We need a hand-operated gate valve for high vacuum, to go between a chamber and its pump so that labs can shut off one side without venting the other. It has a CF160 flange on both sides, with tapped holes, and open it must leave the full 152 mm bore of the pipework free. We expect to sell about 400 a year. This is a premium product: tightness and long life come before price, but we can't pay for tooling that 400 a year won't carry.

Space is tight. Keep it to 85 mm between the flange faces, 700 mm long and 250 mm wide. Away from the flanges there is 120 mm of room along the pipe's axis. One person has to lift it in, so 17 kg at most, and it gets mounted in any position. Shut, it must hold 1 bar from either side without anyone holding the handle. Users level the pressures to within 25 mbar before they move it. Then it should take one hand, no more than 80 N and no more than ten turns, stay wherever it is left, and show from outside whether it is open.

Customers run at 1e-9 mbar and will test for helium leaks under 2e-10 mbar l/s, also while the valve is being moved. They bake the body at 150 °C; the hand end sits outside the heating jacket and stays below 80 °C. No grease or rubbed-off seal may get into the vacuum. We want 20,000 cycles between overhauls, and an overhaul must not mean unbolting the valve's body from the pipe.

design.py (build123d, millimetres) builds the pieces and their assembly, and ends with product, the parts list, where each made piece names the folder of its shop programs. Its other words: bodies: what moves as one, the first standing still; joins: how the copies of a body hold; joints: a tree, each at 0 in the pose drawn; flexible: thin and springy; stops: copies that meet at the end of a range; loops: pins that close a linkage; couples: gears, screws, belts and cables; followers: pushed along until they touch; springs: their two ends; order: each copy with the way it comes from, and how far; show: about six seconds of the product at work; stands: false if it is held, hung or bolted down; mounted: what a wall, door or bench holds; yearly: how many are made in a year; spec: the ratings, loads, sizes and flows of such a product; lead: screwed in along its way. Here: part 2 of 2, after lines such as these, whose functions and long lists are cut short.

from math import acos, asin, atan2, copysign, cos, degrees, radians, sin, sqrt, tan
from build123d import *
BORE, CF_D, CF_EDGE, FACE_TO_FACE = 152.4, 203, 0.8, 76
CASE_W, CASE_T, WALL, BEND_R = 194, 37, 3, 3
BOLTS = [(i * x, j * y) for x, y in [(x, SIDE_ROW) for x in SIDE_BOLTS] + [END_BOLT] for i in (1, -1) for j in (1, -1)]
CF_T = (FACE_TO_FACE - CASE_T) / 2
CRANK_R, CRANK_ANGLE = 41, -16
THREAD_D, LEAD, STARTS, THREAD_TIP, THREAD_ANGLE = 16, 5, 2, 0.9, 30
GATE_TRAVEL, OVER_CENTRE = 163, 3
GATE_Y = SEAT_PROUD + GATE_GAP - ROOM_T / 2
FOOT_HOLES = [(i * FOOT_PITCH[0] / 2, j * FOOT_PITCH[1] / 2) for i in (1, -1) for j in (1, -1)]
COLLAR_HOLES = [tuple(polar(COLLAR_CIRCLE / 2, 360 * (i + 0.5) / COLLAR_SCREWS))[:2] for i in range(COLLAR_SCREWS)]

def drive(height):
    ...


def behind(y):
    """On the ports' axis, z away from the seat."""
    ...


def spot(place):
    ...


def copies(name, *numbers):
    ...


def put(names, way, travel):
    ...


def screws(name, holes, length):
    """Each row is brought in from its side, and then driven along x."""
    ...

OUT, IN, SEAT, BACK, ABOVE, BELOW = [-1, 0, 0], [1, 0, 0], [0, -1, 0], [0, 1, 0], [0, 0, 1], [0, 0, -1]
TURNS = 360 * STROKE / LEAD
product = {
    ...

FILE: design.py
    "order": [
        {"put": ["Case half-1"]}, put("Case half-2", BACK, 20), put("Seat flange-1", SEAT, 20), put("Port flange-1", BACK, 20),
        put("End plate-1", IN, 30), put("Body flange-1", OUT, 30),
        {"group": "sealed stem", "steps": [{"put": ["Stem-1"]}, put("Stem disc-1", OUT, 100), put("Stem key-1", ABOVE, 20),
                                           put("Bellows-1", OUT, 100), put("Tube cap-1", OUT, 40)]},
        {"group": "head", "steps": [
            {"put": ["Upper housing-1"]},
            *[put([f"Bearing inner ring-{n}", f"Bearing outer ring-{n}"], IN, 80) for n in (2, 1)],
            put("Bore circlip-1", IN, 60), put("Drive nut-1", IN, 110), put("Shaft circlip-1", OUT, 40), put("Drag ring-1", OUT, 40)]},
        {"group": "carriage", "steps": [
            {"put": ["Front carriage-1"]}, put("Return spring-1", OUT, 40), put(copies("Toggle link", 1, 2), OUT, 30), put("Gate-1", SEAT, 30),
            put("Central pin-1", BELOW, 140), put("Rear block-1", OUT, 140),
            put("Heel pin-1", ABOVE, 50), put("Heel pin-2", BELOW, 50),
            put(copies("Wheel", 1, 3, 5), ABOVE, 20), put(copies("Pivot pin", 5, 7, 9), ABOVE, 30),
            put(copies("Wheel", 2, 4, 6), BELOW, 20), put(copies("Pivot pin", 6, 8, 10), BELOW, 30),
            put(copies("E-clip", *range(5, 11)), BACK, 30), put("Gate O-ring-1", SEAT, 20),
            put("Lower link-1", OUT, 80), put("Wrist pin-1", BACK, 30), put("Lock screw-1", OUT, 20)]},
        {"group": "mechanism", "steps": [
            {"put": ["Bonnet plate-1"]}, put("Anchor-1", IN, 20), put("Bonnet tube-1", OUT, 20), put("@sealed stem", OUT, 120),
            put("Guide bush-1", OUT, 50), put("Lead screw-1", OUT, 20), put("Spring pin-1", SEAT, 40), put("Indicator-1", OUT, 20),
            put("Lower housing-1", OUT, 200), *screws("Foot screw", FOOT_HOLES, -20),
            {**put("@head", OUT, 110), "lead": -LEAD, "at": spot(drive(0))},  # only its nut is turned
            *screws("Collar screw", COLLAR_HOLES, 20),
            put("Handwheel-1", OUT, 50), put("Set screw-1", [0, cos(radians(CRANK_ANGLE)), -sin(radians(CRANK_ANGLE))], 40),
            put("Handle-1", OUT, 20), put("Shoulder screw-1", OUT, 60),
            put("Stem link-1", IN, 30), put("Pivot pin-3", BACK, 40),
            put("Upper link-1", BACK, 40), put("@carriage", SEAT, 60), put("Upper link-2", SEAT, 40),
            put([*copies("Pivot pin", 1, 2, 4), "Stop pin-1"], BACK, 40), put(copies("E-clip", 1, 2, 3, 4, 11), IN, 12)]},
        put("Bonnet O-ring-1", OUT, 20),
        put("@mechanism", OUT, 400),  # it goes in cranked open, and the wrist pin is set once the bonnet is tight
        *screws("Bonnet screw", BOLTS, 30),
    ],
    "show": [{"move": {"crank": TURNS}, "seconds": 3.5}, {"move": {"crank": 0}, "seconds": 3}],
    "stands": False,
    "mounted": ["Seat flange-1", "Port flange-1"],
    "spec": {
        "mates": [["Seat flange-1", "CF160 flange", spot(behind(-FACE_TO_FACE / 2)), SEAT], ["Port flange-1", "CF160 flange", spot(behind(FACE_TO_FACE / 2)), BACK]],
        "vacuum": [*copies("Case half", 1, 2), "Seat flange-1", "Port flange-1", "End plate-1", "Body flange-1", "Bonnet plate-1", "Bonnet O-ring-1", "Anchor-1",
                   "Bonnet tube-1", "Tube cap-1", "Bellows-1", "Stem disc-1", "Stem-1", "Stem link-1", *copies("Upper link", 1, 2), "Stop pin-1", "Lower link-1",
                   "Rear block-1", "Wrist pin-1", "Lock screw-1", *copies("Heel pin", 1, 2), *copies("Toggle link", 1, 2), "Central pin-1", "Front carriage-1",
                   "Return spring-1", "Gate-1", "Gate O-ring-1", *copies("Wheel", *range(1, 7)), *copies("Pivot pin", *range(1, 11)), *copies("E-clip", *range(1, 12))],
        "mbar": 1e-9, "bar": 1, "bake_c": 150, "range_c": [5, 150],  # of the body; the greased drive stays under 80 C
        "size": [610, None, 222], "grams": 16800,
        "work": [{"drive": "crank", "by": "hand", "out": "travel", "travel": GATE_TRAVEL}],
        "loads": [*[{"on": "Gate-1", "newtons": 2000, "way": way, "at": spot(behind(GATE_Y))} for way in (BACK, SEAT)], {"joint": "crank", "newton_metres": 4}],
        "flows": [{"of": "air", "bar": 1, "in": spot(behind(-CASE_T / 2 - CF_T / 2)), "out": spot(behind(CASE_T / 2 + CF_T / 2)), "open": {"crank": TURNS}, "shut": {"crank": 0}, "bore": 152}],
    },
}
